Growers with small, steep or wet fields cannot bring a tractor sprayer in, and they tire of knapsacks. They need an agricultural spraying quadcopter drone that one person can bring in a pickup, set up, fill and fly by radio, and that keeps its height over the crop by itself. Between flights the operator, in gloves, refills it and changes its battery without tools. Liquid must be filled and rinsed away from the electronics.

It is sold through farm dealers, who also repair it, so worn or broken units must come off singly. It is a middle-priced product. The maker builds farm sprayers with a small bench crew. It has no composite lay-up, and each mould must pay for itself within a few years.

| Need | Target or limit |
|---|---|
| Volume | 2,000 a year |
| Liquid | 6 L, 6 kg |
| Mass with battery, without liquid | at most 13 kg |
| Hover with full load | 0.12 h (7 min), on 2.3 kW |
| Supply | 44.4 V nominal, to suit the dealers' chargers |
| Upward load at any one rotor | 205 N without damage |
| Landing | three times the filled weight |
| Packed for transport | at most 800 × 800 × 650 mm |
| Spray | at least 2 L/min at 3 bar, through standard flat-fan tips |
| Even swath, 1.5 m above the crop | at least 3 m |
| Surroundings | outdoors, wet, farm chemicals |

**Design reasoning**

## What a full tank asks of four rotors

I budget 10 kg dry and 16 kg filled. The pieces may add up to nearer 11.5 kg, so I size the lift for 17.5 kg.

- Hover: 17.5 × 9.81 / 4 = 43 N per rotor.
- Arm: 205 N at 292 mm from the fold = 60 N m.
- Landing: 3 × 172 N / 4 = 129 N per foot.
- Energy: 2,300 W × 0.12 h = 276 Wh.

## Tank, arms and spray: the layout

| Choice | Taken | Rejected, and why |
|---|---|---|
| Tank | Upright through the body's middle, lifts out | Fixed: filled and rinsed over the electronics. Slung below: the craft must be raised to change it |
| Folding | Sideways, about upright pins | Downward: the spray tips, 318 mm under the arms, would swing 281 mm inward from folds 200 mm off the centre line, so opposite rods collide |
| Nozzles | On rods under the rotors | A boom needs its own folds and stays |
| Body | Two moulded frames joined by aluminium beams | One moulding: beside the tank only strips some 20 mm wide remain, and nylon has about a tenth of aluminium's stiffness |

The liquid's centre lies about 20 mm ahead of the middle, so trim changes little as it empties. The battery behind balances the pump and electronics in front.

## Lift and endurance

Rotors stand 730 mm apart along the craft and 916 mm across. Propellers of 604 mm leave 126 mm between tips.

| Rotor axis | Needed | Given |
|---|---|---|
| Hover, 4,150 rpm | 1.1 N m | 1.3 N m lasting |
| Full thrust, 105 N at 6,500 rpm | 2.7 N m | 2.7 N m peak |
| Current at 0.053 N m/A | 21 A, 51 A | controller limit 52 A |
| Bearing thrust | 205 N | a 6900 bearing's static rating is about 1.27 kN, a quarter of it (0.32 kN) along the shaft |

Direct drive needs no reducer. Full thrust is 420 N, 2.4 times the weight. The shafts take 4 × 1.1 × 435 rad/s = 1.9 kW, the pump and electronics 0.08 kW, so 2.3 kW asks 86% efficiency of motors and controllers. A 44.4 V, 8 Ah pack holds 355 Wh, and the hover uses 78% of it.

The blades fold on pins between two hub plates. At 6,500 rpm a 37 g blade, centred 120 mm out, pulls 0.037 × 0.12 × 681² = 2.1 kN. Hence each pin is held at both ends.

## A fold that is a solid joint in flight

The pin does not carry flight loads. A union sleeve on an M42 × 2 thread draws the arm's flange against its root. If the sleeve alone carried the bending as a tube, its thinnest wall (46.6 outside, 42 bore) would see 205 × 270 / 3,380 = 16 MPa. The bought carbon tube, 30 × 1.5, sees 205 × 228 / 912 = 51 MPa where it leaves its fitting.

Five to six turns and a short slide of the sleeve free the arm. Disc springs press its lug with 1.1 kN, which gives about 1.5 N m of friction; an arm on a leaning pin needs under 0.5 N m to stay put.

Two arms on one side would meet when folded, so one turns 128° and lies inside, and the other turns 108° and lies beside it. The inner arm's nozzle stands 28 mm above the floor and would strike the skid, whose top is at 38 mm. Leaning its pin by 6° lifts it by some 34 mm, which also clears the foam feet, whose top is at 56 mm.

## Tank and battery changes with gloves on

The tank's skirt has 1 mm of play to each frame and centres the tank before a self-sealing coupling meets its socket. Two spring leaves hold it down on rubber pads. The battery drops into a cradle and onto a socket with floating contacts, and a thumb latch locks it. A stand on the sump lets the tank stand on the ground.

## Spray line

Four 110° tips give 4 × 0.59 = 2.36 L/min at 3 bar, so 6 L lasts 2.5 minutes, well inside one flight. From 1.5 m the fans reach 5.2 m across. A hose runs down inside each rod to its anti-drip valve, so the rods themselves stay dry.

## Pieces, materials, processes

| Pieces | Material | Process and what it asks |
|---|---|---|
| Frames, cradle, blades, rod holders | PA6-GF30 | injection moulded; draft, even walls |
| Lock sleeves | PA6-GF30 | moulded, bore and thread turned |
| Canopies | ASA | moulded, 2 mm skin |
| Tank | HDPE | blow moulded; facets lean from the parting |
| Caps; stand | PP | moulded; cap threads turned |
| Arm roots and fittings, pod housings and lids, bells | aluminium A380 | die cast; bores, seats and threads machined |
| Side beams | aluminium 6063-T6 | extruded, sawn |
| Decks, brackets | aluminium 5052-H32 | laser cut; two decks and the radar plate bent |
| Skids | aluminium 6061-T6 | 20 × 1 tube, bent at R60 |
| Hub plates | aluminium 6061-T6 | stamped, pivot holes reamed |
| Shafts, blade pins | stainless 303 | turned |
| Fold pins | steel 23MnB4 | headed, hardened |
| Catches | spring stainless 301 | cut, bent |

At 2,000 craft a year the fourfold pieces reach 8,000, and each of the two kinds of arm root 4,000, which suits die casting. Laser-cut pieces need no moulds or dies. Stators, magnet rings, bearings, carbon tubes, pump, radar, flight controller, couplings, nozzles and battery are bought.

## Leads and hoses through four folds

Each arm carries two power leads, a signal lead and a hose, which pass the fold in one 12 mm wrap. Folding draws 34 mm of it out of the arm; a coil in the tube stores 42 mm. The battery's leads run as a pair in one beam, so that their fields cancel at the compass. Electronics lie in a bay under the nose, shut by a foam gasket and slit lead seals. The speed controllers are potted in the pod lids.

## Assembly and service

Frames are screwed to beams, then come arm roots, pump group and arms with finished pods. Leads and hoses are laid and tried under pressure before the decks cover them. Skids, cradle, boards, canopies, tank and battery follow. A dealer can change a propeller by four screws. A pod comes off its tube by two clamp screws and a key screw, but its leads run on to the bay under the nose and must be drawn back through the arm, which is slow.

## Check against the brief

| Target | Verdict |
|---|---|
| 6 L, 6 kg | Met. The tank takes about 8 L to the brim, so it can be overfilled: it must get a 6 L mark, which the model lacks |
| 13 kg dry | To be tested: 10 kg budget, perhaps 11.5 |
| 0.12 h on 2.3 kW | To be tested: 276 of 355 Wh |
| 44.4 V | Met |
| 205 N at a rotor | To be tested: the cast root is estimated at 122 MPa, near three quarters of its yield. To be worked out first are the tube's strength, and the sleeve's with tightening, thread notches and creep |
| Landing at 3 × weight | To be tested: skid tube 129 × 146 / 270 = 70 MPa on four feet, 140 on two, as on a slope; it yields at about 276 |
| Packed size | Met: about 700 × 665 × 560 mm |
| 2 L/min at 3 bar | To be tested: the tips pass 2.36, the pump may give only about 2, which cannot hold 3 bar; then it must be a larger one |
| 3 m even swath | To be tested in rotor wash |
| Wet, chemicals | To be tested |
| No tools in the field, in gloves | Met without tools for tank, battery and folds; the 26 mm of room under the battery's handle, and the catches that the lock sleeves must get, are to be tried with gloves; if fingers jam, the well must be deeper |
| Filled away from the electronics | Met: the tank lifts out |
| Keeps its height by itself | To be tested: a radar under the nose measures it |
| Units come off singly | Missed in part: a speed controller goes with its potted lid, an arm tube with its glued fitting, a blown fuse with the distribution board. A pod is slow to change. Fuse holders and plugs at the pods must be worked out, and dealers asked about the other groups |
| 2,000 a year, middle price, moulds that pay within a few years | Not costed: tools and pieces must be priced before release |

A limit that stays open:

- Four pods at 49 A draw 196 A; the pack's 25 C rating is 200 A, for seconds only. As the voltage sags, the controllers' limits let through 4 × 52 = 208 A, so the flight controller must cap the total.

Three dangers I do not accept. The second and third still lack their cures, which holds up the release:

1. The controllers' 61 A trip cannot clear a short in the leads ahead of it. So each pod's supply has a 60 A fuse, soldered to the distribution board. It bears the 49 A peak; at 600 A a 14 AWG lead, 2.08 mm² in silicone, takes 0.24 s to warm from 60 to 200 °C, and at 120 A about 6 s. That the fuse opens sooner at both is to be tested.
2. The nylon lock sleeves are hand tight and must be checked before each flight. Each must get a spring catch that keeps it from turning back and opens to a gloved thumb. This need is missed, and the model that follows has no such catch. To be worked out are its teeth, as the sleeve's grip ribs stand less than 1 mm proud, a seat on the arm root that clears the fold, and its force; its hold under the rotors' shaking is then to be tested.
3. One failed rotor brings the craft down. So the flight controller must start the rotors only once a boundary is set, 20 m clear of people, the pilot too. It must keep the craft inside, at no more than 6 m/s and 10 m above the ground, and stop the other rotors at such a failure; the model shows none of this. Down a slope of 30° the fall lasts 1.8 s and carries 11 m; 0.5 s to notice the failure adds 3 m, the satellite fix 3 m and half the craft 1 m, together 18 m. The sideways push as it tips and the slide after the fall must still be worked out; if they pass 2 m, the boundary must widen. Where people cannot be kept away, a strip up to 20 m wide stays unsprayed, which growers are yet to be asked about. The half second is to be tested.

design.py (build123d, millimetres) builds the pieces and their assembly, and ends with product, the parts list, where each made piece names the folder of its shop programs. Its other words: bodies: what moves as one, the first standing still; joins: how the copies of a body hold; joints: a tree, each at 0 in the pose drawn; stops: copies that meet at the end of a range; cables: drawn only; order: each copy with the way it comes from, and how far; show: about six seconds of the product at work; bends: pressed aside as the other moves; limbs: a latch, tab or flap that bends as part of its piece; yearly: how many are made in a year; spec: the ratings, loads, sizes and flows of such a product; drives: what moves each axis; tools: tool points with their payload; balances: it walks, flies, swims or balances. Part 1 of 4:

FILE: design.py
"""Six-litre spraying quadcopter. The nose is -x, the left side -y; z is the height above the floor."""

import functools
import math
from collections import namedtuple

from build123d import *


# ---------------------------------------------------------------- sizes: layout
ROTOR_X, ROTOR_Y, ARM_Z = 365, 458, 346  # a diagonal of 1171
ARM_ANGLE = 62  # from the craft's long axis
ARM_D, ARM_WALL = 30, 1.5
FOLD = 292  # from the rotor's axis to the fold
Hinge = namedtuple("Hinge", "roll angle")
INNER, OUTER = Hinge(6, 128), Hinge(0, 108)  # the arms of a side fold past each other; the inner one's pin leans, which lifts its nozzle over the skid
CORNERS = [(-1, -1), (1, -1), (1, 1), (-1, 1)]
PROPELLER_ANGLES = [-33, 28, -33, 26]

# Frames, side beams and decks
FRAME_WALL, FRAME_DRAFT = 2.5, 1
RIM_Z, KEEL_Z, WAIST_Z = 374, 307, 314
FLANK_Y, FLARE_X, KEEL_X = 115, 122, 160
FRONT_END, REAR_END, TAIL_X = -67, 70, 265
CORNER_U = -78  # the frame's corner wall, along the arm from the fold
DECK_T = 2
DECK_Z = RIM_Z - DECK_T
BEAM_HALF, BEAM_H, BEAM_W, BEAM_WEB, BEAM_LAND = 135, 55, 18, 1.6, 4
BEAM_Z = DECK_Z - BEAM_H
BEAM_SCREW_X, BEAM_SCREW_Z, BEAM_TOP_SCREW = (80, 112), (326, 363), (126, 102)
WELL_D, WELL_SEAT = 11, 3  # screw wells under the arm roots
CHEEK_PANEL = ((-296, -255), 354, 0.8)  # from and to along x, top, depth
SHEET_R = 2  # inside radius of bends

# Canopies
SKIN, SKIN_R = 2, 4
NOSE_PULL = 27  # the nose canopy leaves its mould, and the frame, leaning forward
NOSE_LEAN, BULKHEAD_LEAN, BULKHEAD_VEE, TAIL_LEAN, CHEEK_LEAN = 24, 29.5, 0.14, 24, 7
CHIN = (-313, 361)  # x and z of the seam under the nose
BULKHEAD_X, CHEEK_X, TAIL_KNEE = -107, 73, (268, 376)
NOSE_FOOT_SCREW, NOSE_FOOT_END, NOSE_FOOT_L, TAB_SCREW_Z, CHEEK_SCREW_Y, TAIL_SCREW_Y = (-112, 50), -107, 9, 390, 78, 24
GASKET_T, GASKET_FITTED = 3, 2  # the foam under the nose canopy and in the tank's caps, squeezed by a third
CANOPY_Z = RIM_Z + GASKET_FITTED

# Tank
TANK_WALL, TANK_R, TANK_Z, SUMP_Z = 2, 7, 376, 161
SKIRT_Y, SKIRT_Z, COLLAR_Z, SKIRT_PLAY = 92.5, 340, 373.6, 1  # the upright skirt that guides the tank between frames and beams
NECK_AT, NECK_LEAN, NECK_D, NECK_H = (-116, 0, 496), 15, 92, 41
CAP_D, CAP_H, CAP_WALL, CAP_LOBES = 105, 24, 2.5, 12
DRAIN_D, DRAIN_H, DRAIN_DEPTH, DRAIN_CAP_D = 36, 25, 16, 45
STUB_ROOT, STUB_PLAY, STUB_BARB, STUB_CONE = 39.8, 0.2, 0.8, 7  # the stand snaps over a bead on the drain's stub, whose cone ends so far under the sump
BEAD_PITCH, BEAD_ROOT, BEAD_H, BEAD_FLANK, BEAD_FROM, BEAD_TURNS = 5, 2.4, 1.8, 15, 5.5, 2  # the thread of both necks
BEAD_PLAY, CAP_GROOVE, CAP_RELIEF, CAP_LAND = 0.35, 1.8, 7.5, 0.5  # the caps' thread is turned: its play, its width at the bottom, and its run-out's two ends
STAND_T, STAND_Z, STAND_LEG = 3, 114, (42, 28, 84)  # a leg's place along x, its length and width
STAND_BRIDGE, STAND_SLOT = 2.5, (38, 2)  # the two springy sides of its hole, and the slots behind them
SUMP_BAND = (19, 53, 3)  # the raised band down each side of the sump: half its width, the y of its foot, and its step
COUPLING, PLUG_THREAD, SEAL_T, SEAL_FITTED = (-90, -35), 14, 2, 1.6

# Battery and cradle
BATTERY_X, BATTERY_L, BATTERY_W, BATTERY_Z, BATTERY_NECK, BATTERY_TOP = 152, 136, 80, 207, 428, 464
CRADLE_WALL, CRADLE_DRAFT, CRADLE_EAR = 2, 0.6, 13
CRADLE_SCREW = (45, 52)  # from the battery's middle
POWER_X, POWER_Z = 237, 405
PACK_RIB, PACK_RIBS = (1.6, 350), (58, 30)  # the pack's guide ribs: height, lower end, and places on the sides and on the ends

# Catches: thickness, width, inside radius, and each bend's angle with the straight after it
Leaf = namedtuple("Leaf", "t w r bends")
BATTERY_LEAF, CATCH_Z, CATCH_SCREW_X = Leaf(0.8, 34, 3.2, ((90, 58), (25, 22))), RIM_Z + CRADLE_WALL, 11
CATCH_Y = BATTERY_W / 2 + BATTERY_LEAF.r + BATTERY_LEAF.t
PACK_LUG, PACK_LUG_Z, PACK_RAMP = (18, 3), 424, 20  # the pack's lug, which the catch locks: width and height, its square top, and the ramp under it
CATCH_WINDOW, CATCH_PLAY, CATCH_OPEN = (20, 12), 0.4, 5  # the window that takes the lug, its play over it, and the degrees that a thumb bends the catch back
TANK_LEAF, TANK_CATCH_Y, TANK_CATCH_Z, TANK_RIVETS = Leaf(0.5, 30, 2, ((90, 26), (-45, 4.5), (70, 11))), 97.2, BEAM_Z + BEAM_WEB, [(-10, 102), (10, 102)]
RIVET_D = 3

# Skids
SKID_D, SKID_WALL, SKID_R, SKID_Z = 20, 1, 60, 28
SKID_SPLAY, SKID_RAKE, SKID_KNEE_Z = 19, 56, 300
FOAM_D, FOAM_L, FOAM_X = 56, 166, 170

# Arm fold: x runs outward along the arm from the fold, the pin stands toward +y
PIN_Y, PIN_D, PIN_STEP, PIN_PLAY = 27.5, 5, 7, 0.12
LUG_R, LUG_HALF, STRAP_HALF, FORK_GAP, FORK_HALF, FORK_WALL = 6, 15, 9.5, 1, 23, 4
ROOT_R, ROOT_BORE, ROOT_END, ROOT_HALF, ROOT_RIB = 20, 35, -85, 26, 3.8
ROOT_POSTS, ROOT_POST_D, LEG_U = [(-88, 24), (-88, -24), (-133, 0)], 11, -112
SPINE_W, SPINE_FILLET, CORE_END, CORE_NOSE = 9, 5, -94, 14  # the spine from the barrel to the leg's socket, its fillets, and the round end of the bore in it
BARREL_SCREW, BARREL_BOSS = (-55, 21.5), 9  # x and y of the screw in the barrel's side
LOCK_THREAD, LOCK_PITCH, LOCK_THREAD_FROM, JOINT_FACE = 42, 2, 11, 22
FITTING_D, FLANGE_D, FITTING_LIP, FITTING_L, COLLAR_FROM, COLLAR_TO = 35, 39.5, 27, 64, 39, 46
LOCK_RING, LOCK_RING_U, DOWEL_U, DOWEL_D = (35, 2), 42.3, 34, 3
SLEEVE_TO, SLEEVE_D, SLEEVE_BORE, SLEEVE_RIBS = 58, 49, 39.9, 12
SLEEVE_SEAT, SLEEVE_LEAD_FROM, SLEEVE_LEAD_ANGLE = 39, 26, 20  # the sleeve's bore on the O-ring, and its lead-in to ISO 3601-2
LOCK_COLLAR_D = SLEEVE_SEAT - 0.4
DIE_DRAFT, CORE_DRAFT, SLIDE_DRAFT = 1.5, 2, 0.6

# Pod: the origin is where the arm's axis meets the rotor's, x runs outward
POD_R, POD_WALL, POD_SPLIT, POD_DECK, POD_TOP = 37, 2.5, -6, 7, 10
SNOUT_X, SNOUT_HALF, SNOUT_Z = 50, 18, -17.5
CLAMP_D, CLAMP_END, TUBE_END, CLAMP_SLIT, CLAMP_SLIT_END = 35, -100, -65, 1.5, -67
CLAMP_SCREW, CLAMP_EAR = (-92, 21), 7
NECK_RIDGE = (-84, -39, 6, 1.2)  # the ridges along the neck: from, to, width and height
KEY_SCREW = (-77, -19.5)  # x and z of the screw whose tip enters the tube and sets the rotor upright
LID_FLOOR, LID_UNDER, FIN_Z, HOLDER_Z = -11.8, -14, -19, -21
LID_SCREW_R, CARRIER_SCREW_R, HOLDER_SCREW_R = 32.5, 16.5, 16.2
LENS_W, LENS_Z, DOME_R = 28, -15, 2.8
BOARD_T, ESC_R, ESC_SCREWS = 1.6, 28, [(-23.2, 8.5), (23.2, 8.5)]
PAD_SIZE, PAD_T, PAD_FITTED = (39, 17), 1, 0.8  # under the transistors, between the screws
BASIN_R, BASIN_WALL, POTTING_Z = 29.2, 1.6, -6.5
ESC_Z = LID_FLOOR + PAD_FITTED

# Motor: 62 x 15 stator on two 6900 bearings
BEARING_D, SHAFT_D, BEARING_W, PRELOAD_GAP = 22, 10, 6, 1
PILOT_D, CARRIER_D, FLANGE_TOP, POST_D, POST_TOP = 26, 41, 15, 28, 36
STATOR_D, STATOR_Z, STATOR_H, STATOR_SLOTS, POLES = 62, 19, 15, 24, 28
RING_D, RING_BORE, RING_Z, RING_TOP = 74, 70, 11, 38
BELL_D, BELL_TOP, BELL_T, HUB_Z, BELL_BOSS_D = 76, 45, 2.5, 46, 32
BELL_VENTS, BELL_VENT_W = 8, 15
SHAFT_HEAD = (12.4, 2.5)

# Propeller
PROPELLER_R, BLADE_PIVOT, BLADE_EYE, BLADE_EYE_T, BLADE_BOSS, BLADE_T = 302, 22, 25, 5.9, 15, 8
PIVOT_D, PIVOT_PILOT, PIVOT_HEAD = 8, 6, (9.6, 0.7)
WASHER_D, WASHER_T, WAVE_GAP = 16, 0.6, 0.8  # a wave washer under each blade sets its friction
HUB_BASE_T, HUB_COVER_T, HUB_SCREW_R = 4, 3, 12.5
HUB_CORNERS = [(44, 0, 9), (0, 20, 18), (-44, 0, 9), (0, -20, 18)]  # x, y and radius
HUB_GAP, HUB_FLOOR = BLADE_T + 2 * WASHER_T + WAVE_GAP, HUB_Z + HUB_BASE_T
BLADE_Z = HUB_FLOOR + WAVE_GAP + WASHER_T + BLADE_T / 2
# radius, leading edge, trailing edge, pitch angle, thickness, rise of the chord at the pivot's line
BLADE_ROWS = [(27, 9.4, -9.4, 0, 5.6, -1.45), (44, 11.2, -11.2, 6, 5.6, -1.5), (60, 14, -20, 15, 5.1, -1.8), (76, 17, -30, 19, 4.4, -2), (94, 18, -33, 19, 4.1, -2),
              (125, 18, -29, 16, 3.8, -1), (170, 17, -22, 12, 3.2, 0.5), (215, 16, -15, 9.5, 2.7, 1.5), (260, 14, -8, 8, 2.2, 2.5), (290, 12, -4, 7, 1.8, 3), (PROPELLER_R, 8, 0, 7, 1.5, 3)]
BLADE_LAND, BLADE_HEEL = 0.8, 0.3 - BLADE_EYE / 2

# Drop rod and nozzle, in the pod's coordinates
HOLDER_D, HOLDER_END_D, HOLDER_END, HOLDER_FLANGE, HOLDER_T = 24, 21.5, -88, 44, 3.5
ROD_D, ROD_BORE, ROD_END, ROD_SOCKET = 18, 16, -240, -220
SPIGOT_D, SPIGOT_BORE, SPIGOT_END = 15.8, 11, -112
BRANCH_Z, BRANCH_ANGLE, BRANCH_L = -86, 50, 24  # where the liner turns off the axis, its slant, and how far it runs to the union
LINER_PORT, PORT_RIM = (-77, 13, 6.4), (13, 2)  # the port's z, height and width; its rim's reach and wall
LINER_BORE, LINER_FROM, LINER_END = 4, 37, -246  # a hose from the union to the nozzle's valve keeps holder and rod dry, and holds no air
VALVE_Z, NOZZLE_CAP_Z, TIP_Z = -258, -282, -318
ROD_CLAMP, ROD_EAR, ROD_SLIT = (-13.5, -226), 9, 1.2  # x and z of the screw that clamps the nozzle on its rod, the ear's width, and the slit
BAYONET, TIP_HEX, TIP_TURN = (-290, -286, 12.5, 5), 17, 60  # the cap's lugs: from, to, radius and width; the tip's hexagon, and the step by which its fan is set

# Pump and radar
PUMP_Z, PUMP_X, PORT_X, PORT_Y = 258, -200, -222, 44
MOUNT_H, MOUNTS = 20, [(x, y) for x in (-243, -172) for y in (-49, 49)]
BRACKET_Z = KEEL_Z - MOUNT_H - DECK_T
PUMP_SCREWS = [(x, y) for x in (-232, -190) for y in (-20, 20)]
STANDOFF_L, STANDOFFS = 65, [(x, y) for x in (-172, -154) for y in (-35, 35)]
RADAR_X, RADAR_Z = -163, BRACKET_Z - STANDOFF_L - DECK_T
RADAR_SCREWS = [(RADAR_X + x, y) for x in (-36, 36) for y in (-24, 24)]
METER_AT, MANIFOLD_X, LINE_Z = (-172, 76), -130, 335

# Electronics under the nose
PDB_X, PDB_SIZE, PDB_POST = -230, (100, 104), 8
PDB_Z = RIM_Z + PDB_POST
PDB_SCREWS = [(x, y) for x in (-45, 45) for y in (-34, 34)]
POD_SOCKETS = [(27 * sx, 43 * sy) for sx, sy in CORNERS]
SIGNAL_SOCKETS = [(6.5 * sx, 43 * sy) for sx, sy in CORNERS]
AUX_SOCKETS = [(-42, -17), (-42, 17)]
POD_FUSE, POD_FUSES = (12, 8, 5), [(27 * sx, 31 * sy) for sx, sy in CORNERS]  # length, width and height; one beside each pod's socket
BATTERY_PADS, CONTROL_SOCKET = [(42, -10), (42, 10)], (-43, 0)
TERMINAL, TERMINAL_PINS = (10, 6), (4.435, 1.85)  # Wuerth REDCUBE 74655095, M5: width and height; pitch and hole of its eight pins
LUG_T, LUG_BARREL = 1, (9, 23, 7.6)  # the battery leads' ring lugs: the tongue, and the barrel's two ends and diameter
XT60_PITCH, XT30_PITCH = 7.2, 5  # the pins of the XT60 and XT30 sockets
UNIT_X, UNIT_Y = -222, 70
MAST_X = -296
Window = namedtuple("Window", "x y length width radius")  # in the front deck: the plugs and lugs pass it, and a slit seal then shuts it round their leads
POD_WINDOW, MAIN_WINDOW, SMALL_WINDOW = Window(-156.5, 56, 20, 34, 8), Window(-144, 0, 14, 34, 6), Window(-157, -26, 15, 15, 7)
BAY_VENT = (-262, 0)

# Leads and hoses
WIRES = {"minus": (3.5, "black rubber", -1.5), "plus": (3.5, "#c0281e plastic", 2.5), "signal": (2.5, "white plastic", 6.5)}  # diameter, colour, height in the arm
LEAD_ZS = {"minus": (436, 422), "plus": (432.5, 418), "signal": (429, 425.5)}  # over the board, from a front and a rear arm
HOSE, BIG_HOSE, HOSE_Z, LANE_Y = 6, 8, -7, 101
PHASE_LEAD, PHASE_PLUG, PHASE_CUP, MAIN_LEAD, MAIN_Y, MAIN_ZS = 3, (5.2, 15), 3, 6.5, 106.5, (353.3, 346.5)  # 14 and 8 AWG
BEAM_WAYS = {"minus": (107.5, 334), "plus": (107.5, 337.8), "signal": (107.5, 341.3), "hose": (102.5, 327)}  # y and z: all lines lie back at the web, under the tank catch's tip
SMALL_LEADS = (2.2, 2.5, 2.5, 2.5, 2.2)  # pump minus, pump signal, radar, flow meter, pump plus
COMB_X, GRIP_L, DIP_TUBE = 24, 8, 11
WRAP_D, WRAP_PLACES = 12, {"minus": (3, 1.6), "plus": (-3, 1.6), "signal": (0, 3), "hose": (0, -2.2)}  # a spiral wrap makes one stiff bundle of the lines through the fold
# A fold draws 34 mm of the bundle out of the arm. The coil stores 42, and the polyurethane hose, which is heat-set in it, draws the bundle back.
COIL_FROM, COIL_TO, COIL_TURNS, COIL_RAMP, COIL_PARTING = 216, 66, 2, 16, 50
COIL_PLACES = {"minus": (10.5, 0), "plus": (-10.5, 0), "signal": (0, 10.5), "hose": (0, -10.4)}
CABLE_WAY = ((0, 1.5), 20, 10.4, -41.5)  # into the pod: middle, width, height, mouth

# ---------------------------------------------------------------- helpers
PITCH = {3: 0.5, 4: 0.7, 5: 0.8, 6: 1}
CLEAR = {3: 3.4, 4: 4.5, 5: 5.5, 6: 6.6}
CLINCH = {3: (4.2, 6.3, 1.5), 4: (5.4, 7.9, 2)}  # self-clinching nuts: shank, body and height
UP, DOWN = (0, 0, 1), (0, 0, -1)
ALONG_X = Plane.YZ
Drilled = namedtuple("Drilled", "at along d depth tap tap_depth countersink ream", defaults=(0, 0, 0, 0))
Tab = namedtuple("Tab", "at heading width angle length")  # at: the middle of the line where the bend starts


def sin(degrees):
    return math.sin(math.radians(degrees))


def cos(degrees):
    return math.cos(math.radians(degrees))


def tan(degrees):
    return math.tan(math.radians(degrees))


def ring_of(radius, count=4, start=45):
    return [(radius * cos(start + 360 * k / count), radius * sin(start + 360 * k / count)) for k in range(count)]


def both_sides(half):
    """A closed outline from its half on the +y side."""
    return [*half, *((x, -y) for x, y in reversed(half) if y)]


def spun(profile, on=Plane.XY, mode=Mode.ADD):
    """Revolves corners (radius, height) about the normal of a plane."""
    with BuildSketch(Plane(on.origin, on.x_dir, -on.y_dir)) as section:
        Polygon(*profile, align=None)
    return revolve(section.sketch, Axis(on.origin, on.z_dir), mode=mode)


def peg(at, d, z0, z1, draft=0, on=Plane.XY, mode=Mode.ADD):
    """A round boss or hole of diameter d at z0, which narrows toward z1 by its draft."""
    end = d / 2 - abs(z1 - z0) * tan(draft)
    return spun([(0, z0), (d / 2, z0), (end, z1), (0, z1)], Plane(on.from_local_coords((*at, 0)), on.x_dir, on.z_dir), mode)


def block(at, length, width, z0, z1, radius=0, draft=0, turn=0, on=Plane.XY, mode=Mode.ADD):
    """A pad or pocket of that size at z0, which narrows toward z1 by its draft."""
    ends = []
    for z, less in ((z0, 0), (z1, abs(z1 - z0) * tan(draft))):
        with BuildSketch(on.offset(z)) as end, Locations(at):
            if radius:
                RectangleRounded(length - 2 * less, width - 2 * less, max(radius - less, 0.2), rotation=turn)
            else:
                Rectangle(length - 2 * less, width - 2 * less, rotation=turn)
        ends.append(end.sketch)
    if draft:
        return loft(ends, ruled=True, mode=mode)
    return extrude(ends[0], abs(z1 - z0), dir=on.z_dir * math.copysign(1, z1 - z0), mode=mode)


def prism(corners, on, z0, z1, radius=0, mode=Mode.ADD):
    with BuildSketch(on.offset(z0)) as outline:
        Polygon(*corners, align=None)
        if radius:
            fillet(outline.vertices(), radius)
    return extrude(outline.sketch, z1 - z0, dir=on.z_dir, mode=mode)


def plain(at, along, d, depth):
    return Drilled(at, along, d, depth)


def tapped(at, along, size, depth, through=False):
    """A metric thread of that depth; a blind one is drilled 3 pitches deeper."""
    return Drilled(at, along, size - PITCH[size], depth + 2.5 * PITCH[size] * (1 if through else 1.2), size, depth + 2 * PITCH[size] * through)


def drill(holes):
    for hole in holes:
        r, on = (hole.ream or hole.d) / 2, Plane(hole.at, z_dir=hole.along)
        mouth = [(hole.tap / 2, -0.5), (hole.tap / 2, hole.tap_depth), (r, hole.tap_depth)] if hole.tap else [(r, -0.5)]
        if hole.countersink:
            mouth = [(hole.countersink / 2, -0.5), (hole.countersink / 2, 0), (r, hole.countersink / 2 - r)]
        spun([(0, -0.5), *mouth, (r, hole.depth), (0, hole.depth + r / tan(59))], on, Mode.SUBTRACT)


def facet(a, b, c, out):
    """The plane through three corners; its normal looks toward out."""
    normal = (Vector(b) - Vector(a)).cross(Vector(c) - Vector(a)).normalized()
    return Plane(a, z_dir=normal if normal.dot(Vector(out)) > 0 else -normal)


def wall(a, b, z, lean):
    """The plane through two places at height z. It looks to the left of a to b, and upward by lean."""
    way = (Vector(b) - Vector(a)).normalized()
    return Plane((*a, z), z_dir=(-way.Y * cos(lean), way.X * cos(lean), sin(lean)))


def level(z, way=1):
    return Plane((0, 0, z), z_dir=(0, 0, way))


def behind(plane, gap=0):
    return Plane(plane.origin + plane.z_dir * gap, z_dir=-plane.z_dir)


def faceted(facets, inset=0, mirrored=True):
    """The convex body behind all these planes, and behind their mirror images across the craft's middle."""
    body = Solid.make_box(900, 500, 700, Plane((-450, -250, 0)))
    for plane in facets:
        o, n = plane.origin - plane.z_dir * inset, plane.z_dir
        for side in (1, -1) if mirrored and abs(n.Y) > 1e-6 else (1,):
            body = body.split(Plane((o.X, side * o.Y, o.Z), z_dir=(n.X, side * n.Y, n.Z)), Keep.BOTTOM)
    return body


def pockets(facets, inset=0):
    pocket = faceted(facets, -inset, mirrored=False)
    return [pocket, pocket.mirror(Plane.XZ)]


def swollen(core, radius):
    """A faceted core grown by a radius, which rounds its outer edges."""
    return core.clean().solid().offset_3d([], radius, kind=Kind.ARC)


def folded(flat, tabs, z, thickness=DECK_T):
    """A sheet with its underside at z, and its tabs bent up."""
    extrude(Pos(0, 0, z) * flat, thickness, dir=UP)
    for tab in tabs:
        out = Vector(cos(tab.heading), sin(tab.heading))
        way, outer = Vector(cos(tab.angle), sin(tab.angle)), SHEET_R + thickness
        arc = lambda r, a: Vector(r * sin(a), outer - r * cos(a))
        with BuildSketch(Plane((*tab.at, z), out, out.cross(Vector(UP)))) as section:
            with BuildLine():
                for r in (SHEET_R, outer):
                    ThreePointArc(arc(r, 0), arc(r, tab.angle / 2), arc(r, tab.angle))
                Line(arc(SHEET_R, 0), arc(outer, 0))
                Polyline(arc(outer, tab.angle), arc(outer, tab.angle) + way * tab.length, arc(SHEET_R, tab.angle) + way * tab.length, arc(SHEET_R, tab.angle))
            make_face()
        extrude(section.sketch, tab.width / 2, both=True)


def on_plane(plane, y, z):
    o, n = plane.origin, plane.z_dir
    return Vector(o.X - (n.Y * (y - o.Y) + n.Z * (z - o.Z)) / n.X, y, z)


def tab_behind(plane, y, width):
    """A deck's tab that lies against the inside of a canopy's wall."""
    way, inner = math.copysign(1, plane.z_dir.X), plane.offset(-SKIN)
    angle = 90 + math.degrees(math.asin(plane.z_dir.Z))
    return Tab((on_plane(inner, y, DECK_Z).X - way * (SHEET_R + DECK_T) * tan(angle / 2), y), 90 - 90 * way, width, angle, 22)


def pod_place(corner):
    sx, sy = corner
    return Pos(sx * ROTOR_X, sy * ROTOR_Y, ARM_Z) * Rot(0, 0, math.degrees(math.atan2(sy * sin(ARM_ANGLE), sx * cos(ARM_ANGLE))))


def hinge_of(corner):
    return INNER if corner[0] == corner[1] else OUTER


def fold_place(corner):
    """The outer arms' roots and fittings lie upside down, so that every pin stands toward the flank."""
    return pod_place(corner) * Pos(-FOLD, 0, 0) * Rot(0 if hinge_of(corner) is INNER else 180, 0, 0)


def hinge_place(corner):
    return fold_place(corner) * Rot(hinge_of(corner).roll, 0, 0)


def pin_place(corner):
    """The middle of the pin's lug; z is up along the pin."""
    return hinge_place(corner) * Pos(0, PIN_Y, 0) * Rot(0 if hinge_of(corner) is INNER else 180, 0, 0)


def point(place, x, y, z):
    return (place * Pos(x, y, z)).position


def plan(corner, u, v):
    at = point(fold_place(corner), u, v, 0)
    return at.X, at.Y


def root_posts(end):
    return [plan((end, sy), *post) for sy in (-1, 1) for post in ROOT_POSTS]


def leg_tops(end):
    return [plan((end, sy), LEG_U, 0) for sy in (-1, 1)]


# ---------------------------------------------------------------- frames
CORNER = plan((1, 1), CORNER_U, 35.5)  # where the flare meets the corner wall
NOSE_FRONT = wall((CHIN[0], -10), (CHIN[0], 10), CHIN[1], -NOSE_LEAN)
NOSE_VEE = wall((CHIN[0], 16), (-298, 42), CHIN[1], -22)
NOSE_CHEEK = wall((-315, 39), (-227, 112), CHIN[1], -3)
NOSE_CORNER = wall(plan((-1, 1), CORNER_U, -30), plan((-1, 1), CORNER_U, 30), RIM_Z, -FRAME_DRAFT)
FLANK = wall((0, FLANK_Y), (1, FLANK_Y), RIM_Z, -FRAME_DRAFT)
TAIL_CORNER = [plan((1, 1), CORNER_U, -46), (TAIL_X, 45)]


def nose_seam(top):
    """The seam between the front frame and the nose canopy, from the side; behind, the gasket lies between their two rims."""
    knee, rise = (-222, CHIN[1]), 6 / (RIM_Z - CHIN[1])
    return [(-400, CHIN[1]), (-253, CHIN[1]), (-246, 350), (-234, 350), knee, (knee[0] + (top - knee[1]) * rise, top), (0, top)]


@functools.cache
def frame_form(end, inset=0):
    """The outside of the front (-1) or rear (1) frame, or with an inset the room in it."""
    start = REAR_END if end > 0 else FRONT_END
    order = lambda a, b: (a, b)[::end]
    common = [level(RIM_Z + 2 * inset), level(KEEL_Z, -1), facet((end * KEEL_X, 0, KEEL_Z), (end * KEEL_X, 1, KEEL_Z), (start, 0, WAIST_Z), DOWN)]
    if end > 0:
        tip = [wall(CORNER, TAIL_CORNER[0], RIM_Z, -FRAME_DRAFT), wall(*TAIL_CORNER, RIM_Z, -FRAME_DRAFT), wall((TAIL_X, 1), (TAIL_X, 0), RIM_Z, -FRAME_DRAFT)]
    else:
        tip = [NOSE_FRONT, NOSE_VEE, NOSE_CHEEK, NOSE_CORNER]
    inner_end = wall(*order((start, 0), (start, 1)), RIM_Z, -FRAME_DRAFT)
    flare = wall(*order((end * FLARE_X, FLANK_Y), (end * CORNER[0], CORNER[1])), RIM_Z, -FRAME_DRAFT)
    return faceted([*common, *tip, inner_end, FLANK], inset).fuse(faceted([*common, *tip, inner_end, flare], inset)).clean()


def beam_y(z):
    """The beam's web leans with the frame's draft."""
    return FLANK_Y - FRAME_WALL / cos(FRAME_DRAFT) - (RIM_Z - z) * tan(FRAME_DRAFT)


def flank_screws(end):
    """The places of the screws through a frame's flanks, as planes that look outward."""
    return [Plane((end * x, sy * (FLANK_Y - (RIM_Z - z) * tan(FRAME_DRAFT)), z), z_dir=(0, sy * cos(FRAME_DRAFT), -sin(FRAME_DRAFT)))
            for sy in (-1, 1) for x in BEAM_SCREW_X for z in BEAM_SCREW_Z]


def frame_holes(end):
    return [plain(p.origin, -p.z_dir, CLEAR[4], FRAME_WALL + 1) for p in flank_screws(end)]


def frame_wells(end):
    """Wells from below, for the screws into the arm roots."""
    with BuildPart() as wells:
        for at in root_posts(end):
            peg(at, WELL_D + 0.6, KEEL_Z, ARM_Z - ROOT_HALF - WELL_SEAT, CORE_DRAFT)
    return wells.part


def frame_tub(end):
    """What both frames share: the shell, saddles and seats for the arm roots, ribs, and gaps for the side beams."""
    seat, start = ARM_Z - ROOT_HALF, REAR_END if end > 0 else FRONT_END
    with BuildPart() as inside:
        for at in root_posts(end):
            peg(at, WELL_D + 5.6, KEEL_Z + 1, seat, FRAME_DRAFT)
        for sy in (-1, 1):  # ribs
            block((end * 140, sy * 93), 2, 74, KEEL_Z + 1, seat - 4, draft=FRAME_DRAFT)
        for x in (-140, -208, -262) if end < 0 else (240,):
            block((x, 0), 2, 240, KEEL_Z + 1, seat - 4, draft=FRAME_DRAFT)
        add(frame_form(end, 1), mode=Mode.INTERSECT)
    with BuildPart() as tub:
        add(frame_form(end))
        add(frame_form(end, FRAME_WALL), mode=Mode.SUBTRACT)
        add(inside.part)
        add(frame_wells(end), mode=Mode.SUBTRACT)
        for at in root_posts(end):
            peg(at, CLEAR[5], KEEL_Z, seat + 1, mode=Mode.SUBTRACT)
        for at in leg_tops(end):
            peg(at, 29, seat + 1, KEEL_Z - 1, CORE_DRAFT, mode=Mode.SUBTRACT)
        for sy in (-1, 1):
            r = ROOT_R + 0.2
            with BuildSketch(Plane(pod_place((end, sy))).offset(0) * Pos(CORNER_U - FOLD, 0, 0) * ALONG_X.location) as saddle:
                Circle(r)
                Polygon((-r, 0), (r, 0), (r + 30 * tan(CORE_DRAFT), 30), (-r - 30 * tan(CORE_DRAFT), 30), align=None)
            extrude(saddle.sketch, 4, both=True, mode=Mode.SUBTRACT)
            gap = [(beam_y(BEAM_Z) - BEAM_W - 1, BEAM_Z - 0.4), (beam_y(BEAM_Z - 0.4), BEAM_Z - 0.4), (beam_y(RIM_Z + 1), RIM_Z + 1), (beam_y(BEAM_Z) - BEAM_W - 3, RIM_Z + 1)]
            prism([(sy * y, z) for y, z in gap], ALONG_X, start - 6, start + 6, mode=Mode.SUBTRACT)
    return tub.part


MANIFOLD_SCREWS = [(MANIFOLD_X + 14, y) for y in (-18, 18)]
UNIT_SEAT, SOCKET_SEAT = 320, 315
RISER, PUMP_LEAD = (PORT_X, -PORT_Y), (-100, 12)
KEEL_DRAINS = [(x, 28) for x in (-268, -214, -146, -134)]  # one in each bay
KEEL_SLOPE = math.degrees(math.atan2(WAIST_Z - KEEL_Z, KEEL_X + FRONT_END))


def cheek_panels():
    """A sunk panel in each cheek. It runs out at the keel, so that the mould draws it."""
    (a, b), top, deep = CHEEK_PANEL
    corners = [on_cheek(x, z) for x, z in ((a, top), (b, top), (b + 1, KEEL_Z - 1), (a - 1, KEEL_Z - 1))]
    with BuildPart() as panel:
        prism([tuple(NOSE_CHEEK.to_local_coords(at))[:2] for at in corners], NOSE_CHEEK, -deep, 1)
    return [panel.part, panel.part.mirror(Plane.XZ)]


def on_cheek(x, z):
    o, n = NOSE_CHEEK.origin, NOSE_CHEEK.z_dir
    return Vector(x, o.Y - (n.X * (x - o.X) + n.Z * (z - o.Z)) / n.Y, z)


@functools.cache
def front_frame_moulding():
    with BuildPart() as frame:
        add(frame_tub(-1))
        peg(COUPLING, 30, KEEL_Z, SOCKET_SEAT + 3, FRAME_DRAFT)
        add(frame_form(-1), mode=Mode.INTERSECT)
        prism([*nose_seam(RIM_Z), (0, 400), (-400, 400)], Plane.XZ, -200, 200, mode=Mode.SUBTRACT)
        add(cheek_panels(), mode=Mode.SUBTRACT)
        for at in MANIFOLD_SCREWS:  # bosses for tapping screws
            peg(at, 7, keel(at[0]) + 1.5, UNIT_SEAT, FRAME_DRAFT)
            peg(at, 2.45, UNIT_SEAT, keel(at[0]) + 1.5, 0.6, mode=Mode.SUBTRACT)
        peg(COUPLING, 25, KEEL_Z, SOCKET_SEAT, CORE_DRAFT, mode=Mode.SUBTRACT)
        for at, d in [*((at, CLEAR[3]) for at in MOUNTS), *((at, 6) for at in KEEL_DRAINS), (COUPLING, 16.4), (RISER, 11), (PUMP_LEAD, 14)]:
            peg(at, d, KEEL_Z - 1, UNIT_SEAT + 1, mode=Mode.SUBTRACT)
    return frame.part


def keel(x):
    """The height of the front frame's underside."""
    return KEEL_Z + max(x + KEEL_X, 0) * tan(KEEL_SLOPE)


def make_front_frame():
    with BuildPart() as frame:
        add(front_frame_moulding())
        drill(frame_holes(-1))
    return frame.part


CRADLE_TOP = [size + 1 + 2 * CRADLE_WALL + 2 * (RIM_Z - BATTERY_Z) * tan(CRADLE_DRAFT) for size in (BATTERY_L, BATTERY_W)]


@functools.cache
def rear_frame_moulding():
    with BuildPart() as frame:
        add(frame_tub(1))
        block((BATTERY_X, 0), CRADLE_TOP[0] + 1, CRADLE_TOP[1] + 1, 322, KEEL_Z - 1, 4, FRAME_DRAFT, mode=Mode.SUBTRACT)
        for sy in (-1, 1):  # notches for the deck's tabs
            block((TAIL_X, sy * TAIL_SCREW_Y), 10, 18, RIM_Z + 1, DECK_Z - 0.5, draft=3, mode=Mode.SUBTRACT)
    return frame.part


def make_rear_frame():
    with BuildPart() as frame:
        add(rear_frame_moulding())
        drill(frame_holes(1))
    return frame.part


def beam_section():
    """A channel that opens inward and carries the cables, with lands for the screws."""
    z0, z1, tip = BEAM_Z, DECK_Z, beam_y(BEAM_Z) - BEAM_W
    inside = [(BEAM_LAND, z1 - BEAM_LAND), (BEAM_LAND, z1 - 13), (BEAM_WEB, z1 - 15), (BEAM_WEB, z0 + 15), (BEAM_LAND, z0 + 13), (BEAM_LAND, z0 + BEAM_WEB)]
    return [(tip, z0), (beam_y(z0), z0), (beam_y(z1), z1), (tip, z1), (tip, z1 - BEAM_LAND), *((beam_y(z) - t, z) for t, z in inside), (tip, z0 + BEAM_WEB)]


def beam_holes():
    web = [tapped(p.origin - p.z_dir * FRAME_WALL, -p.z_dir, 4, BEAM_LAND, True) for end in (-1, 1) for p in flank_screws(end) if p.origin.Y > 0]
    top = [tapped((end * BEAM_TOP_SCREW[0], BEAM_TOP_SCREW[1], DECK_Z), DOWN, 4, BEAM_LAND, True) for end in (-1, 1)]
    return web + top + [plain((*at, BEAM_Z), UP, RIVET_D + 0.1, BEAM_WEB + 1) for at in TANK_RIVETS]


def make_side_beam():
    with BuildPart() as beam:
        prism(beam_section(), ALONG_X, -BEAM_HALF, BEAM_HALF)
        drill(beam_holes())
    return beam.part


TANK_PAD = (124, 14)


def make_tank_pad():
    with BuildPart() as pad:
        block((0, 0), *TANK_PAD, 0, TANK_Z - DECK_Z, 2)
    return pad.part


# ---------------------------------------------------------------- decks: they tie the arm roots to each other and to the beams
CHEEK_FRONT = wall((CHEEK_X, 0), (CHEEK_X, 1), RIM_Z, CHEEK_LEAN)
TAIL_SLOPE = wall((TAIL_KNEE[0], 1), (TAIL_KNEE[0], 0), TAIL_KNEE[1], TAIL_LEAN)
NOSE_TABS = [tab_behind(NOSE_FRONT, 0, 20)]
REAR_TABS = [*(tab_behind(CHEEK_FRONT, sy * CHEEK_SCREW_Y, 16) for sy in (-1, 1)), *(tab_behind(TAIL_SLOPE, sy * TAIL_SCREW_Y, 16) for sy in (-1, 1))]
NOSE_SCREWS = [Plane(on_plane(NOSE_FRONT, 0, TAB_SCREW_Z), z_dir=NOSE_FRONT.z_dir)]
REAR_SCREWS = [Plane(on_plane(p, sy * y, TAB_SCREW_Z), z_dir=p.z_dir) for p, y in ((CHEEK_FRONT, CHEEK_SCREW_Y), (TAIL_SLOPE, TAIL_SCREW_Y)) for sy in (-1, 1)]
NOSE_FOOT_SCREWS, NOSE_FOOT_TOP = [(NOSE_FOOT_SCREW[0], sy * NOSE_FOOT_SCREW[1]) for sy in (-1, 1)], CANOPY_Z + SKIN
CRADLE_SCREWS = [(BATTERY_X + sx * CRADLE_SCREW[0], sy * CRADLE_SCREW[1]) for sx, sy in CORNERS]
CATCH_SCREWS = [(BATTERY_X + sx * CATCH_SCREW_X, CRADLE_SCREW[1]) for sx in (-1, 1)]
POWER_SCREWS = [(POWER_X, sy * 24) for sy in (-1, 1)]
MAST_SCREWS = [(MAST_X, sy * 26) for sy in (-1, 1)]
PDB_POSTS = [(PDB_X + x, y) for x, y in PDB_SCREWS]


def under_deck(places):
    return [Plane((*at, DECK_Z), z_dir=DOWN) for at in places]


def clinch_holes(seats, size):
    return [plain(p.origin - p.z_dir * DECK_T, p.z_dir, CLINCH[size][0], DECK_T + 1) for p in seats]


FRONT_NUTS = under_deck(NOSE_FOOT_SCREWS + MAST_SCREWS) + [behind(p, -SKIN - DECK_T) for p in NOSE_SCREWS]
REAR_NUTS, CRADLE_NUTS = under_deck(POWER_SCREWS) + [behind(p, -SKIN - DECK_T) for p in REAR_SCREWS], under_deck(CRADLE_SCREWS + CATCH_SCREWS)


def deck_flat(end, half, tabs):
    """A deck's outline with its holes over the arm roots and beams; each tab starts on a short neck."""
    with BuildSketch() as flat:
        Polygon(*both_sides(half), align=None)
        fillet(flat.vertices(), 3)
        for tab in tabs:
            with Locations(Pos(*tab.at) * Rot(0, 0, tab.heading)):
                Rectangle(10, tab.width, align=(Align.MAX, Align.CENTER))
        for places, size in ((root_posts(end), 5), (leg_tops(end), 6), ([(end * BEAM_TOP_SCREW[0], sy * BEAM_TOP_SCREW[1]) for sy in (-1, 1)], 4)):
            with Locations(*places):
                Circle(CLEAR[size] / 2, mode=Mode.SUBTRACT)
    return flat.sketch


def front_deck_flat():
    """It is the floor of the sealed bay under the nose canopy."""
    nose = NOSE_TABS[0].at[0] + 3
    half = [(FRONT_END - 4, 111.5), (-FLARE_X - 1.5, 111.5), (-CORNER[0] - 1, CORNER[1] - 5), (-227, 109), (-292, 55), (nose, 24)]
    with BuildSketch() as flat:
        add(deck_flat(-1, half, NOSE_TABS))
        for sy in (-1, 1):  # tongues, which carry the gasket over the frame's saddles
            with Locations(Pos(*plan((-1, sy), CORNER_U - 0.2, 0)) * Rot(0, 0, -sy * ARM_ANGLE)):
                RectangleRounded(10, 2 * ROOT_R + 1, 1, align=(Align.MIN, Align.CENTER))
        for window in (POD_WINDOW, POD_WINDOW._replace(y=-POD_WINDOW.y), MAIN_WINDOW, SMALL_WINDOW):
            with Locations((window.x, window.y)):
                RectangleRounded(window.length, window.width, window.radius, mode=Mode.SUBTRACT)
        with Locations(BAY_VENT):
            Circle(3, mode=Mode.SUBTRACT)
        with Locations((COUPLING[0], 0)):
            RectangleRounded(26, 150, 10, mode=Mode.SUBTRACT)
    return flat.sketch


def front_deck_holes():
    return clinch_holes(FRONT_NUTS + under_deck(PDB_POSTS), 3)


def make_front_deck():
    with BuildPart() as deck:
        folded(front_deck_flat(), NOSE_TABS, DECK_Z)
        drill(front_deck_holes())
    return deck.part


def rear_deck_flat():
    front, tail, bay = REAR_TABS[0].at[0] + 3, REAR_TABS[2].at[0] - 3, (BATTERY_X + CRADLE_TOP[0] / 2 + 0.5, CRADLE_TOP[1] / 2 + 0.5)
    half = [bay, (front, bay[1]), (front, 111.5), (FLARE_X + 1.5, 111.5), (CORNER[0] + 1, CORNER[1] - 5), (229, 107), (tail, 48)]
    with BuildSketch() as flat:
        add(deck_flat(1, half, REAR_TABS))
        with Locations((POWER_X, 0)):
            SlotOverall(28, 12, rotation=90, mode=Mode.SUBTRACT)
        with Locations((118, -77), (118, 77)):
            RectangleRounded(52, 30, 10, mode=Mode.SUBTRACT)
    return flat.sketch


def rear_deck_holes():
    return clinch_holes(CRADLE_NUTS, 4) + clinch_holes(REAR_NUTS, 3)


def make_rear_deck():
    with BuildPart() as deck:
        folded(rear_deck_flat(), REAR_TABS, DECK_Z)
        drill(rear_deck_holes())
    return deck.part


# ---------------------------------------------------------------- canopies
BULKHEAD = facet((BULKHEAD_X, FLANK_Y, RIM_Z), (BULKHEAD_X - FLANK_Y * BULKHEAD_VEE, 0, RIM_Z), (BULKHEAD_X - 100 * tan(BULKHEAD_LEAN), FLANK_Y, RIM_Z + 100), (1, 0, 0))


@functools.cache
def nose_form(inset=0):
    tip, crown, top, brow, temple, shoulder = (-339, 0, 415), (-259, 30, 451), (-184, 0, 474), (-318, 40, 410), (-235, 105, 409), (-151, 92, 454)
    flare = [(-CORNER[0], CORNER[1]), (-FLARE_X, FLANK_Y)]
    common = [NOSE_FRONT, NOSE_VEE, NOSE_CHEEK, NOSE_CORNER, level(335, -1), wall((-90, 1), (-90, 0), RIM_Z, 0)]
    roof = [facet(tip, crown, (tip[0], 1, tip[2]), UP), facet(top, crown, (top[0], 1, top[2]), UP), facet(crown, temple, shoulder, UP), facet(crown, brow, temple, UP)]
    side = facet((0, FLANK_Y, RIM_Z), (1, FLANK_Y, RIM_Z), shoulder, UP)
    shelf = [facet((flare[0][0], flare[0][1] - 2, RIM_Z + 6), (flare[1][0], flare[1][1] - 2, RIM_Z + 6), temple, UP), wall(*flare, RIM_Z, 25)]
    core = faceted([*common, *roof, side], SKIN_R).fuse(faceted([*common, *roof, *shelf], SKIN_R))
    return swollen(core.cut(faceted([behind(BULKHEAD)], -SKIN_R)), SKIN_R - inset)


def under_nose_seam(top=CANOPY_Z):
    with BuildPart() as under:
        prism([*nose_seam(top), (0, 300), (-400, 300)], Plane.XZ, -200, 200)
    return under.part


@functools.cache
def nose_canopy_moulding():
    with BuildPart() as canopy:
        add(nose_form())
        for x, y in NOSE_FOOT_SCREWS:  # feet under the tank's front, which bridge the gasket
            prism([(x - 12, CANOPY_Z), (NOSE_FOOT_END, CANOPY_Z), (NOSE_FOOT_END - SKIN * tan(NOSE_PULL + 2), NOSE_FOOT_TOP), (x - 12, NOSE_FOOT_TOP)], Plane.XZ, -y - 7, 7 - y)
        add(nose_form(SKIN), mode=Mode.SUBTRACT)
        add(under_nose_seam(), mode=Mode.SUBTRACT)
        for _, y in NOSE_FOOT_SCREWS:  # their soles stand on the deck, and so set the gasket's squeeze
            toe = NOSE_FOOT_END - NOSE_FOOT_L
            prism([(toe, CANOPY_Z), (toe + GASKET_FITTED * tan(NOSE_PULL + 2), RIM_Z), (NOSE_FOOT_END, RIM_Z), (NOSE_FOOT_END, CANOPY_Z)], Plane.XZ, -y - 7, 7 - y)
    return canopy.part


def nose_canopy_holes():
    return [*(plain(p.origin, -p.z_dir, CLEAR[3], SKIN + 1) for p in NOSE_SCREWS), *(plain((*at, NOSE_FOOT_TOP), DOWN, CLEAR[3], NOSE_FOOT_TOP - RIM_Z + 1) for at in NOSE_FOOT_SCREWS)]


def make_nose_canopy():
    with BuildPart() as canopy:
        add(nose_canopy_moulding())
        drill(nose_canopy_holes())
    return canopy.part


# The gasket is stuck on the deck. Behind, the canopy's rim presses it down
BAY_OUTSIDE = both_sides([(-123.5, 0), (-107.5, 114.5), (-122.5, 114.5), (-160.5, 147.5), (-215.5, 118.5), (-215.5, 117.5), (-228.5, 110.5), (-296.5, 54), (-318.5, 16), (-318.5, 9.5), (-315, 9.5)])
BAY_INSIDE = both_sides([(-131, 0), (-116, 107), (-126, 107), (-153, 130.5), (-211.5, 99), (-223.5, 104), (-292, 47), (-306, 23)])
BAY_HOLES, BAY_CORNER = [(plan((-1, sy), *post), ROOT_POST_D - 0.5) for sy in (-1, 1) for post in ROOT_POSTS[:2]], 0.5


def make_bay_gasket():
    with BuildPart() as gasket:
        prism(BAY_OUTSIDE, Plane.XY, 0, GASKET_T, BAY_CORNER)
        prism(BAY_INSIDE, Plane.XY, 0, GASKET_T, BAY_CORNER, Mode.SUBTRACT)
        for at, d in BAY_HOLES:
            peg(at, d, 0, GASKET_T, mode=Mode.SUBTRACT)
    return gasket.part


# The rear canopy's lower edge, from the side: it laps over the frame
REAR_HEM = [(40, RIM_Z), (78, RIM_Z), (80, 370), (161, 341), (226, 349), (238, 349), (240, 371), (300, 364)]


@functools.cache
def rear_form(inset=0):
    lap = SKIN + 0.7
    skirt = [wall(CORNER, TAIL_CORNER[0], RIM_Z, 1.5).offset(lap), wall(*TAIL_CORNER, RIM_Z, 1.5).offset(lap), wall((TAIL_KNEE[0], 1), (TAIL_KNEE[0], 0), TAIL_KNEE[1], 1.5)]
    common = [*skirt, CHEEK_FRONT, TAIL_SLOPE, level(325, -1), wall(*TAIL_CORNER, 381, 19).offset(lap), facet((82, 0, 456), (82, 1, 456), (233, 0, 436), UP)]
    flank = [wall((0, 118), (1, 118), RIM_Z, 1.5), wall((0, 117.7), (1, 117.7), 386, 18), wall((0, 112), (1, 112), 403, 34)]
    flare = [wall((CHEEK_X, 118), (CORNER[0] - 1, CORNER[1] + 3.5), RIM_Z, 1.5), facet((CHEEK_X, 118, 384), (160, 151, 382), (160, 116, 390), UP), level(396)]
    scoop = [behind(flank[2], -7), facet((78, 106, 411), (204, 103, 415), (78, 92, 418), DOWN), facet((205, 104, 414), (219, 91, 434), (196, 88, 420), (1, 0, 0))]
    core = faceted([*common, *flank], SKIN_R).cut(*pockets(scoop, SKIN_R)).fuse(faceted([*common, *flare], SKIN_R))
    return swollen(core, SKIN_R - inset)


def under_rear_hem():
    """All that lies under the hem, and the arches over the arm roots."""
    with BuildPart() as under:
        prism([*REAR_HEM, (300, 300), (40, 300)], Plane.XZ, -200, 200)
        for sy in (-1, 1):
            r = ROOT_R + 1
            with BuildSketch(Plane(pod_place((1, sy))) * Pos(CORNER_U - FOLD, 0, 0) * ALONG_X.location) as arch:
                Circle(r)
                Polygon((-r, 0), (-r - 0.5, -15), (r + 0.5, -15), (r, 0), align=None)
            extrude(arch.sketch, 8, both=True)
    return under.part


def battery_hatch():
    with BuildPart() as hatch:
        block((BATTERY_X - 19, 0), BATTERY_L + 45, BATTERY_W + 6, 470, RIM_Z - 5, 5, 1)
        block((POWER_X - 7, 0), 38, 40, 470, 400, 4, 1)
        block((BATTERY_X, CATCH_Y), BATTERY_LEAF.w + 8, 28, 470, 400, 4, 1)  # for the catch
    return hatch.part


@functools.cache
def rear_canopy_moulding():
    with BuildPart() as canopy:
        add(rear_form())
        for cut in (rear_form(SKIN), under_rear_hem(), battery_hatch()):
            add(cut, mode=Mode.SUBTRACT)
    return canopy.part


def rear_canopy_holes():
    return [plain(p.origin, -p.z_dir, CLEAR[3], SKIN + 1) for p in REAR_SCREWS]


def make_rear_canopy():
    with BuildPart() as canopy:
        add(rear_canopy_moulding())
        drill(rear_canopy_holes())
    return canopy.part


# ---------------------------------------------------------------- tank
NECK = Plane(NECK_AT, (cos(NECK_LEAN), 0, sin(NECK_LEAN)), (-sin(NECK_LEAN), 0, cos(NECK_LEAN)))
HANDLE, TANK_BLEND = [(-55, 496), (-38, 551), (62, 541), (64, 470)], 1.5
DRAIN_Z, OUTLET_Z = SUMP_Z - DRAIN_H, TANK_Z - (102 + COUPLING[1]) * tan(0.6)
FILLER_RIM, DRAIN_RIM = NECK.offset(NECK_H), Plane((0, 0, DRAIN_Z), (1, 0, 0), DOWN)


def helix(section, z, turns, rim=Plane.XY):
    """A thread's section, as corners (radius, height), wound upward from z."""
    rails = [rim.location * Pos(0, 0, z + h) * Edge.make_helix(BEAD_PITCH, BEAD_PITCH * turns, r) for r, h in section]
    flanks = [Face.make_surface_from_curves(a, b) for a, b in zip(rails, rails[1:] + rails[:1])]
    return Solid(Shell([*flanks, *(Face(Wire.make_polygon([rail @ end for rail in rails])) for end in (0, 1))]))


def trapezium(crest, width):
    """A thread's section that is so wide at its crest; its foot lies 0.5 inside the neck's surface."""
    foot, wide = crest - BEAD_H - 0.5, width / 2 + (BEAD_H + 0.5) * tan(BEAD_FLANK)
    return [(foot, wide), (crest, width / 2), (crest, -width / 2), (foot, -wide)]

BEAD_TIP, BEAD_Z = BEAD_ROOT - 2 * BEAD_H * tan(BEAD_FLANK), -BEAD_FROM - BEAD_TURNS * BEAD_PITCH
GROOVE_Z = BEAD_Z + (CAP_GROOVE - BEAD_TIP) / 2 + BEAD_PLAY * tan(BEAD_FLANK) - 0.03  # screwed home, the cap's thread bears under the neck's


def bead(neck_d, rim):
    return helix(trapezium(neck_d / 2 + BEAD_H, BEAD_TIP), BEAD_Z, BEAD_TURNS, rim)


def cap_bore(neck_d, depth):
    """A cap's inside as moulded, from the seat of its gasket downward."""
    r = neck_d / 2 + BEAD_PLAY - 0.1
    return [(0, GASKET_FITTED), (r - (depth + GASKET_FITTED) * tan(0.9), GASKET_FITTED), (r, -depth)]


def cap_thread(neck_d, depth):
    """What the lathe takes out of a cap: the bore, the run-out, which also keeps the gasket, and the thread."""
    r, root, relief = neck_d / 2 + BEAD_PLAY, neck_d / 2 + BEAD_PLAY + BEAD_H, GASKET_FITTED - CAP_RELIEF
    with BuildPart() as bore:
        spun([(0, GASKET_FITTED - CAP_LAND), (root + 0.1, GASKET_FITTED - CAP_LAND), (root + 0.1, relief), (r, relief), (r, -depth), (0, -depth)])
    return [bore.part, *(helix(trapezium(root, CAP_GROOVE), GROOVE_Z + BEAD_PITCH * turn, 1) for turn in range(-2, 3))]


@functools.cache
def tank_body(inset=0):
    """Every facet leans away from the parting at y = 0."""
    across = lambda x, z, way: facet((x, 0, z), (x + 1, 0, z), (x, 100, z - way * 100 * tan(1)), (0, 0, way))
    side = wall((0, 116), (1, 116), 399, 17)
    roof = facet(NECK_AT, NECK.from_local_coords((1, 0, 0)), NECK.from_local_coords((0, 52, -1)), UP)
    upper = [behind(BULKHEAD, 2), facet((-126, 0, 393), (-111, 0, TANK_Z), (-96, 110, TANK_Z), DOWN), facet((71, 0, TANK_Z), (79, 0, 470), (68, 115, TANK_Z), (1, 0, 0)),
             facet((0, 102, TANK_Z), (1, 102, TANK_Z), (0, 0, TANK_Z - 102 * tan(0.6)), DOWN), facet((-91, 118, 392), (68, 118, 402), (68, 111, TANK_Z), (0, 1, 0)), side, roof,
             facet((-116, 53, 495), (-35, 53, 517), (-29, 88, 498), UP)]
    step = facet((-36, 0, 518), (-22, 0, 506), (-38, 88, 518), (-1, 0, 0))
    cuts = [[behind(side, -9), facet((-80, 114, 404), (70, 114, 412), (-80, 102, 411), DOWN), facet((-102, 97, 460), (-25, 88, 490), (-98, 89, 452), UP),
             facet((-88, 116, 400), (-104, 97, 459), (-74, 102, 412), (-1, 0, 0))],
            [step, facet((-23, 0, 509), (53, 0, 495), (-23, 35, 508), DOWN), Plane((0, -20, 0), z_dir=(0, -1, 0))],
            [step, facet((-23, 35, 508), (53, 35, 494), (-24, 82, 484), DOWN)]]
    x, y, rise = SUMP_BAND
    outlines = [(-60, 0), (-59, 28), (-42, 46), (-x, y), (x, y), (42, 46), (59, 28), (60, 0)], [(-x - 34, 0), (-x, y + rise), (x, y + rise), (x + 34, 0)]
    sump = [faceted([*(wall(a, b, SUMP_Z, 0) for a, b in zip(outline, outline[1:])), across(0, SUMP_Z, -1), level(400)], TANK_R) for outline in outlines]
    front, rear = FRONT_END + SKIRT_PLAY, REAR_END - SKIRT_PLAY
    skirt = [(front, 0), (front + 0.8, 72), (front + 21, SKIRT_Y), (rear - 21, SKIRT_Y), (rear - 0.8, 72), (rear, 0)]
    waist = [*(wall(a, b, SKIRT_Z, lean) for a, b in zip(skirt, skirt[1:]) for lean in (0, -45)), level(280, -1), level(395)]  # a funnel leads the skirt in
    collar = [*(wall(a, b, COLLAR_Z, -45) for a, b in zip(skirt, skirt[1:-1])), wall(*skirt[-2:], SKIRT_Z, 0), level(392)]  # it eases the corner under the floor
    core = faceted(upper, TANK_R)
    for cut in cuts:
        core = core.cut(*pockets(cut, TANK_R))
    core = core.fuse(*sump, faceted(waist, TANK_R), faceted(collar, TANK_R))
    return swollen(core, TANK_R - inset)


def stub(radius, height, flare, inset):
    """A neck's profile, with a cone at its foot."""
    r, z = radius - inset, flare - inset * tan(22.5)
    return [(0, z - flare - 4), (r + flare + 4, z - flare - 4), (r, z), (r, height), (0, height)]


def drain_stub(inset):
    """The drain's profile: the stand's seat, the bead that keeps the stand, and the neck for the cap."""
    *foot, (root, _), _ = stub(STUB_ROOT / 2, 0, 0, inset)
    neck, crest, under = DRAIN_D / 2 - inset, STUB_ROOT / 2 + STUB_PLAY + STUB_BARB, STAND_T + STUB_PLAY
    seat = [(root, under + 1)] if inset else [(root, under), (crest, under), (crest, under + 1)]
    return [*foot, *seat, (neck, STUB_CONE - inset * tan(22.5)), (neck, DRAIN_H - inset), (0, DRAIN_H - inset)]


@functools.cache
def tank_form(inset=0, neck=NECK_H):
    with BuildPart() as form:
        add(tank_body(inset))
        y, z = catch_flank(TANK_LEAF, TANK_CATCH_Y, TANK_CATCH_Z)
        wide, deep = 2 * (1 + inset / cos(45)), SKIRT_Y - y + 1
        for sy in (-1, 1):  # grooves, on whose lower flanks the catches press the tank down
            block((0, 0), TANK_LEAF.w + 14 + wide, 4 + 2 * deep + wide, 1, -deep - inset, draft=45, on=Plane((0, sy * SKIRT_Y, z + 3), (1, 0, 0), (0, sy, 0)), mode=Mode.SUBTRACT)
        spun(stub(NECK_D / 2, neck + inset, 3, inset), NECK)
        spun(drain_stub(inset), Plane((0, 0, SUMP_Z), z_dir=DOWN))
        for sx in (-1, 1):  # they key the stand
            r = (STAND_LEG[1] - 3.2) / 2 - inset / cos(45)
            spun([(0, -3 - inset), (r + 1 + inset, -3 - inset), (r + 1 + inset, -1 - inset), (r - 2 + inset, 2 - inset), (0, 2 - inset)], Plane((sx * STAND_LEG[0], 0, SUMP_Z), z_dir=DOWN))
        with BuildLine(Plane.XZ) as path:
            FilletPolyline(*HANDLE, radius=14)
        with BuildSketch(Plane(path.line @ 0, (0, 1, 0), path.line % 0)) as grip:
            Ellipse(14 - inset, 9 - inset)
        sweep(grip.sketch, path.line)
        fillet([e for e in form.edges(Select.NEW)], TANK_BLEND + inset)
        if not inset:
            add([bead(NECK_D, FILLER_RIM), bead(DRAIN_D, DRAIN_RIM)])
    return form.part


def tank_holes():
    return [plain((0, 0, DRAIN_Z), UP, 25, TANK_WALL + 1), plain((*COUPLING, OUTLET_Z), UP, PLUG_THREAD + 0.2, TANK_WALL + 1)]


def make_tank():
    with BuildPart() as tank:
        add(tank_form())
        add(tank_form(TANK_WALL), mode=Mode.SUBTRACT)
        drill(tank_holes())
    return tank.part


CAP_TOP = GASKET_FITTED + CAP_WALL
FILLER_DEPTH, CAP_DIMPLE = CAP_H - CAP_TOP, (30, 0.8)


def lobe_cores():
    """The grip's lobes are cored from the rim."""
    with BuildPart() as cores:
        for k, at in enumerate(ring_of(CAP_D / 2 - 2.2, CAP_LOBES, 0)):
            block(at, 2, 9.5, -FILLER_DEPTH, -1, draft=0.8, turn=360 * k / CAP_LOBES)
    return cores.part


@functools.cache
def filler_cap_moulding():
    """Its origin is on the neck's rim."""
    r, (dimple, deep) = CAP_D / 2 - 2.5, CAP_DIMPLE
    with BuildPart() as cap:
        spun([*cap_bore(NECK_D, FILLER_DEPTH), (r, -FILLER_DEPTH), (r - 0.3, CAP_TOP - 2), (r - 2.3, CAP_TOP), (dimple / 2 + deep, CAP_TOP), (dimple / 2, CAP_TOP - deep), (0, CAP_TOP - deep)])
        for k, at in enumerate(ring_of(r + 0.1, CAP_LOBES, 0)):
            block(at, 4.8, 14, -FILLER_DEPTH, CAP_TOP - 2.5, 2, 1, 360 * k / CAP_LOBES)
        add(lobe_cores(), mode=Mode.SUBTRACT)
        peg((0, 0), 6, GASKET_FITTED, CAP_TOP, mode=Mode.SUBTRACT)  # for the breather
    return cap.part


def make_filler_cap():
    with BuildPart() as cap:
        add(filler_cap_moulding())
        for cut in cap_thread(NECK_D, FILLER_DEPTH):
            add(cut, mode=Mode.SUBTRACT)
    return cap.part


def make_gasket(outside, bore):
    with BuildPart() as gasket:
        spun([(bore / 2, 0), (outside / 2, 0), (outside / 2, GASKET_T), (bore / 2, GASKET_T)])
    return gasket.part


FILLER_GASKET, DRAIN_GASKET = (NECK_D + 3, NECK_D - 12), (DRAIN_D + 3, 30)


def make_filler_gasket():
    return make_gasket(*FILLER_GASKET)


def make_drain_gasket():
    return make_gasket(*DRAIN_GASKET)


@functools.cache
def drain_cap_moulding():
    """Its origin is on the end of the tank's stub. Its rim is free, so that only the gasket stops it."""
    r = DRAIN_CAP_D / 2
    with BuildPart() as cap:
        spun([*cap_bore(DRAIN_D, DRAIN_DEPTH), (r, -DRAIN_DEPTH), (r - 0.4, CAP_TOP - 1.5), (r - 2, CAP_TOP), (0, CAP_TOP)])
        for at in ring_of(r - 0.4, 16, 0):
            peg(at, 3.2, -DRAIN_DEPTH, CAP_TOP - 2, 1)
    return cap.part


def make_drain_cap():
    with BuildPart() as cap:
        add(drain_cap_moulding())
        for cut in cap_thread(DRAIN_D, DRAIN_DEPTH):
            add(cut, mode=Mode.SUBTRACT)
    return cap.part
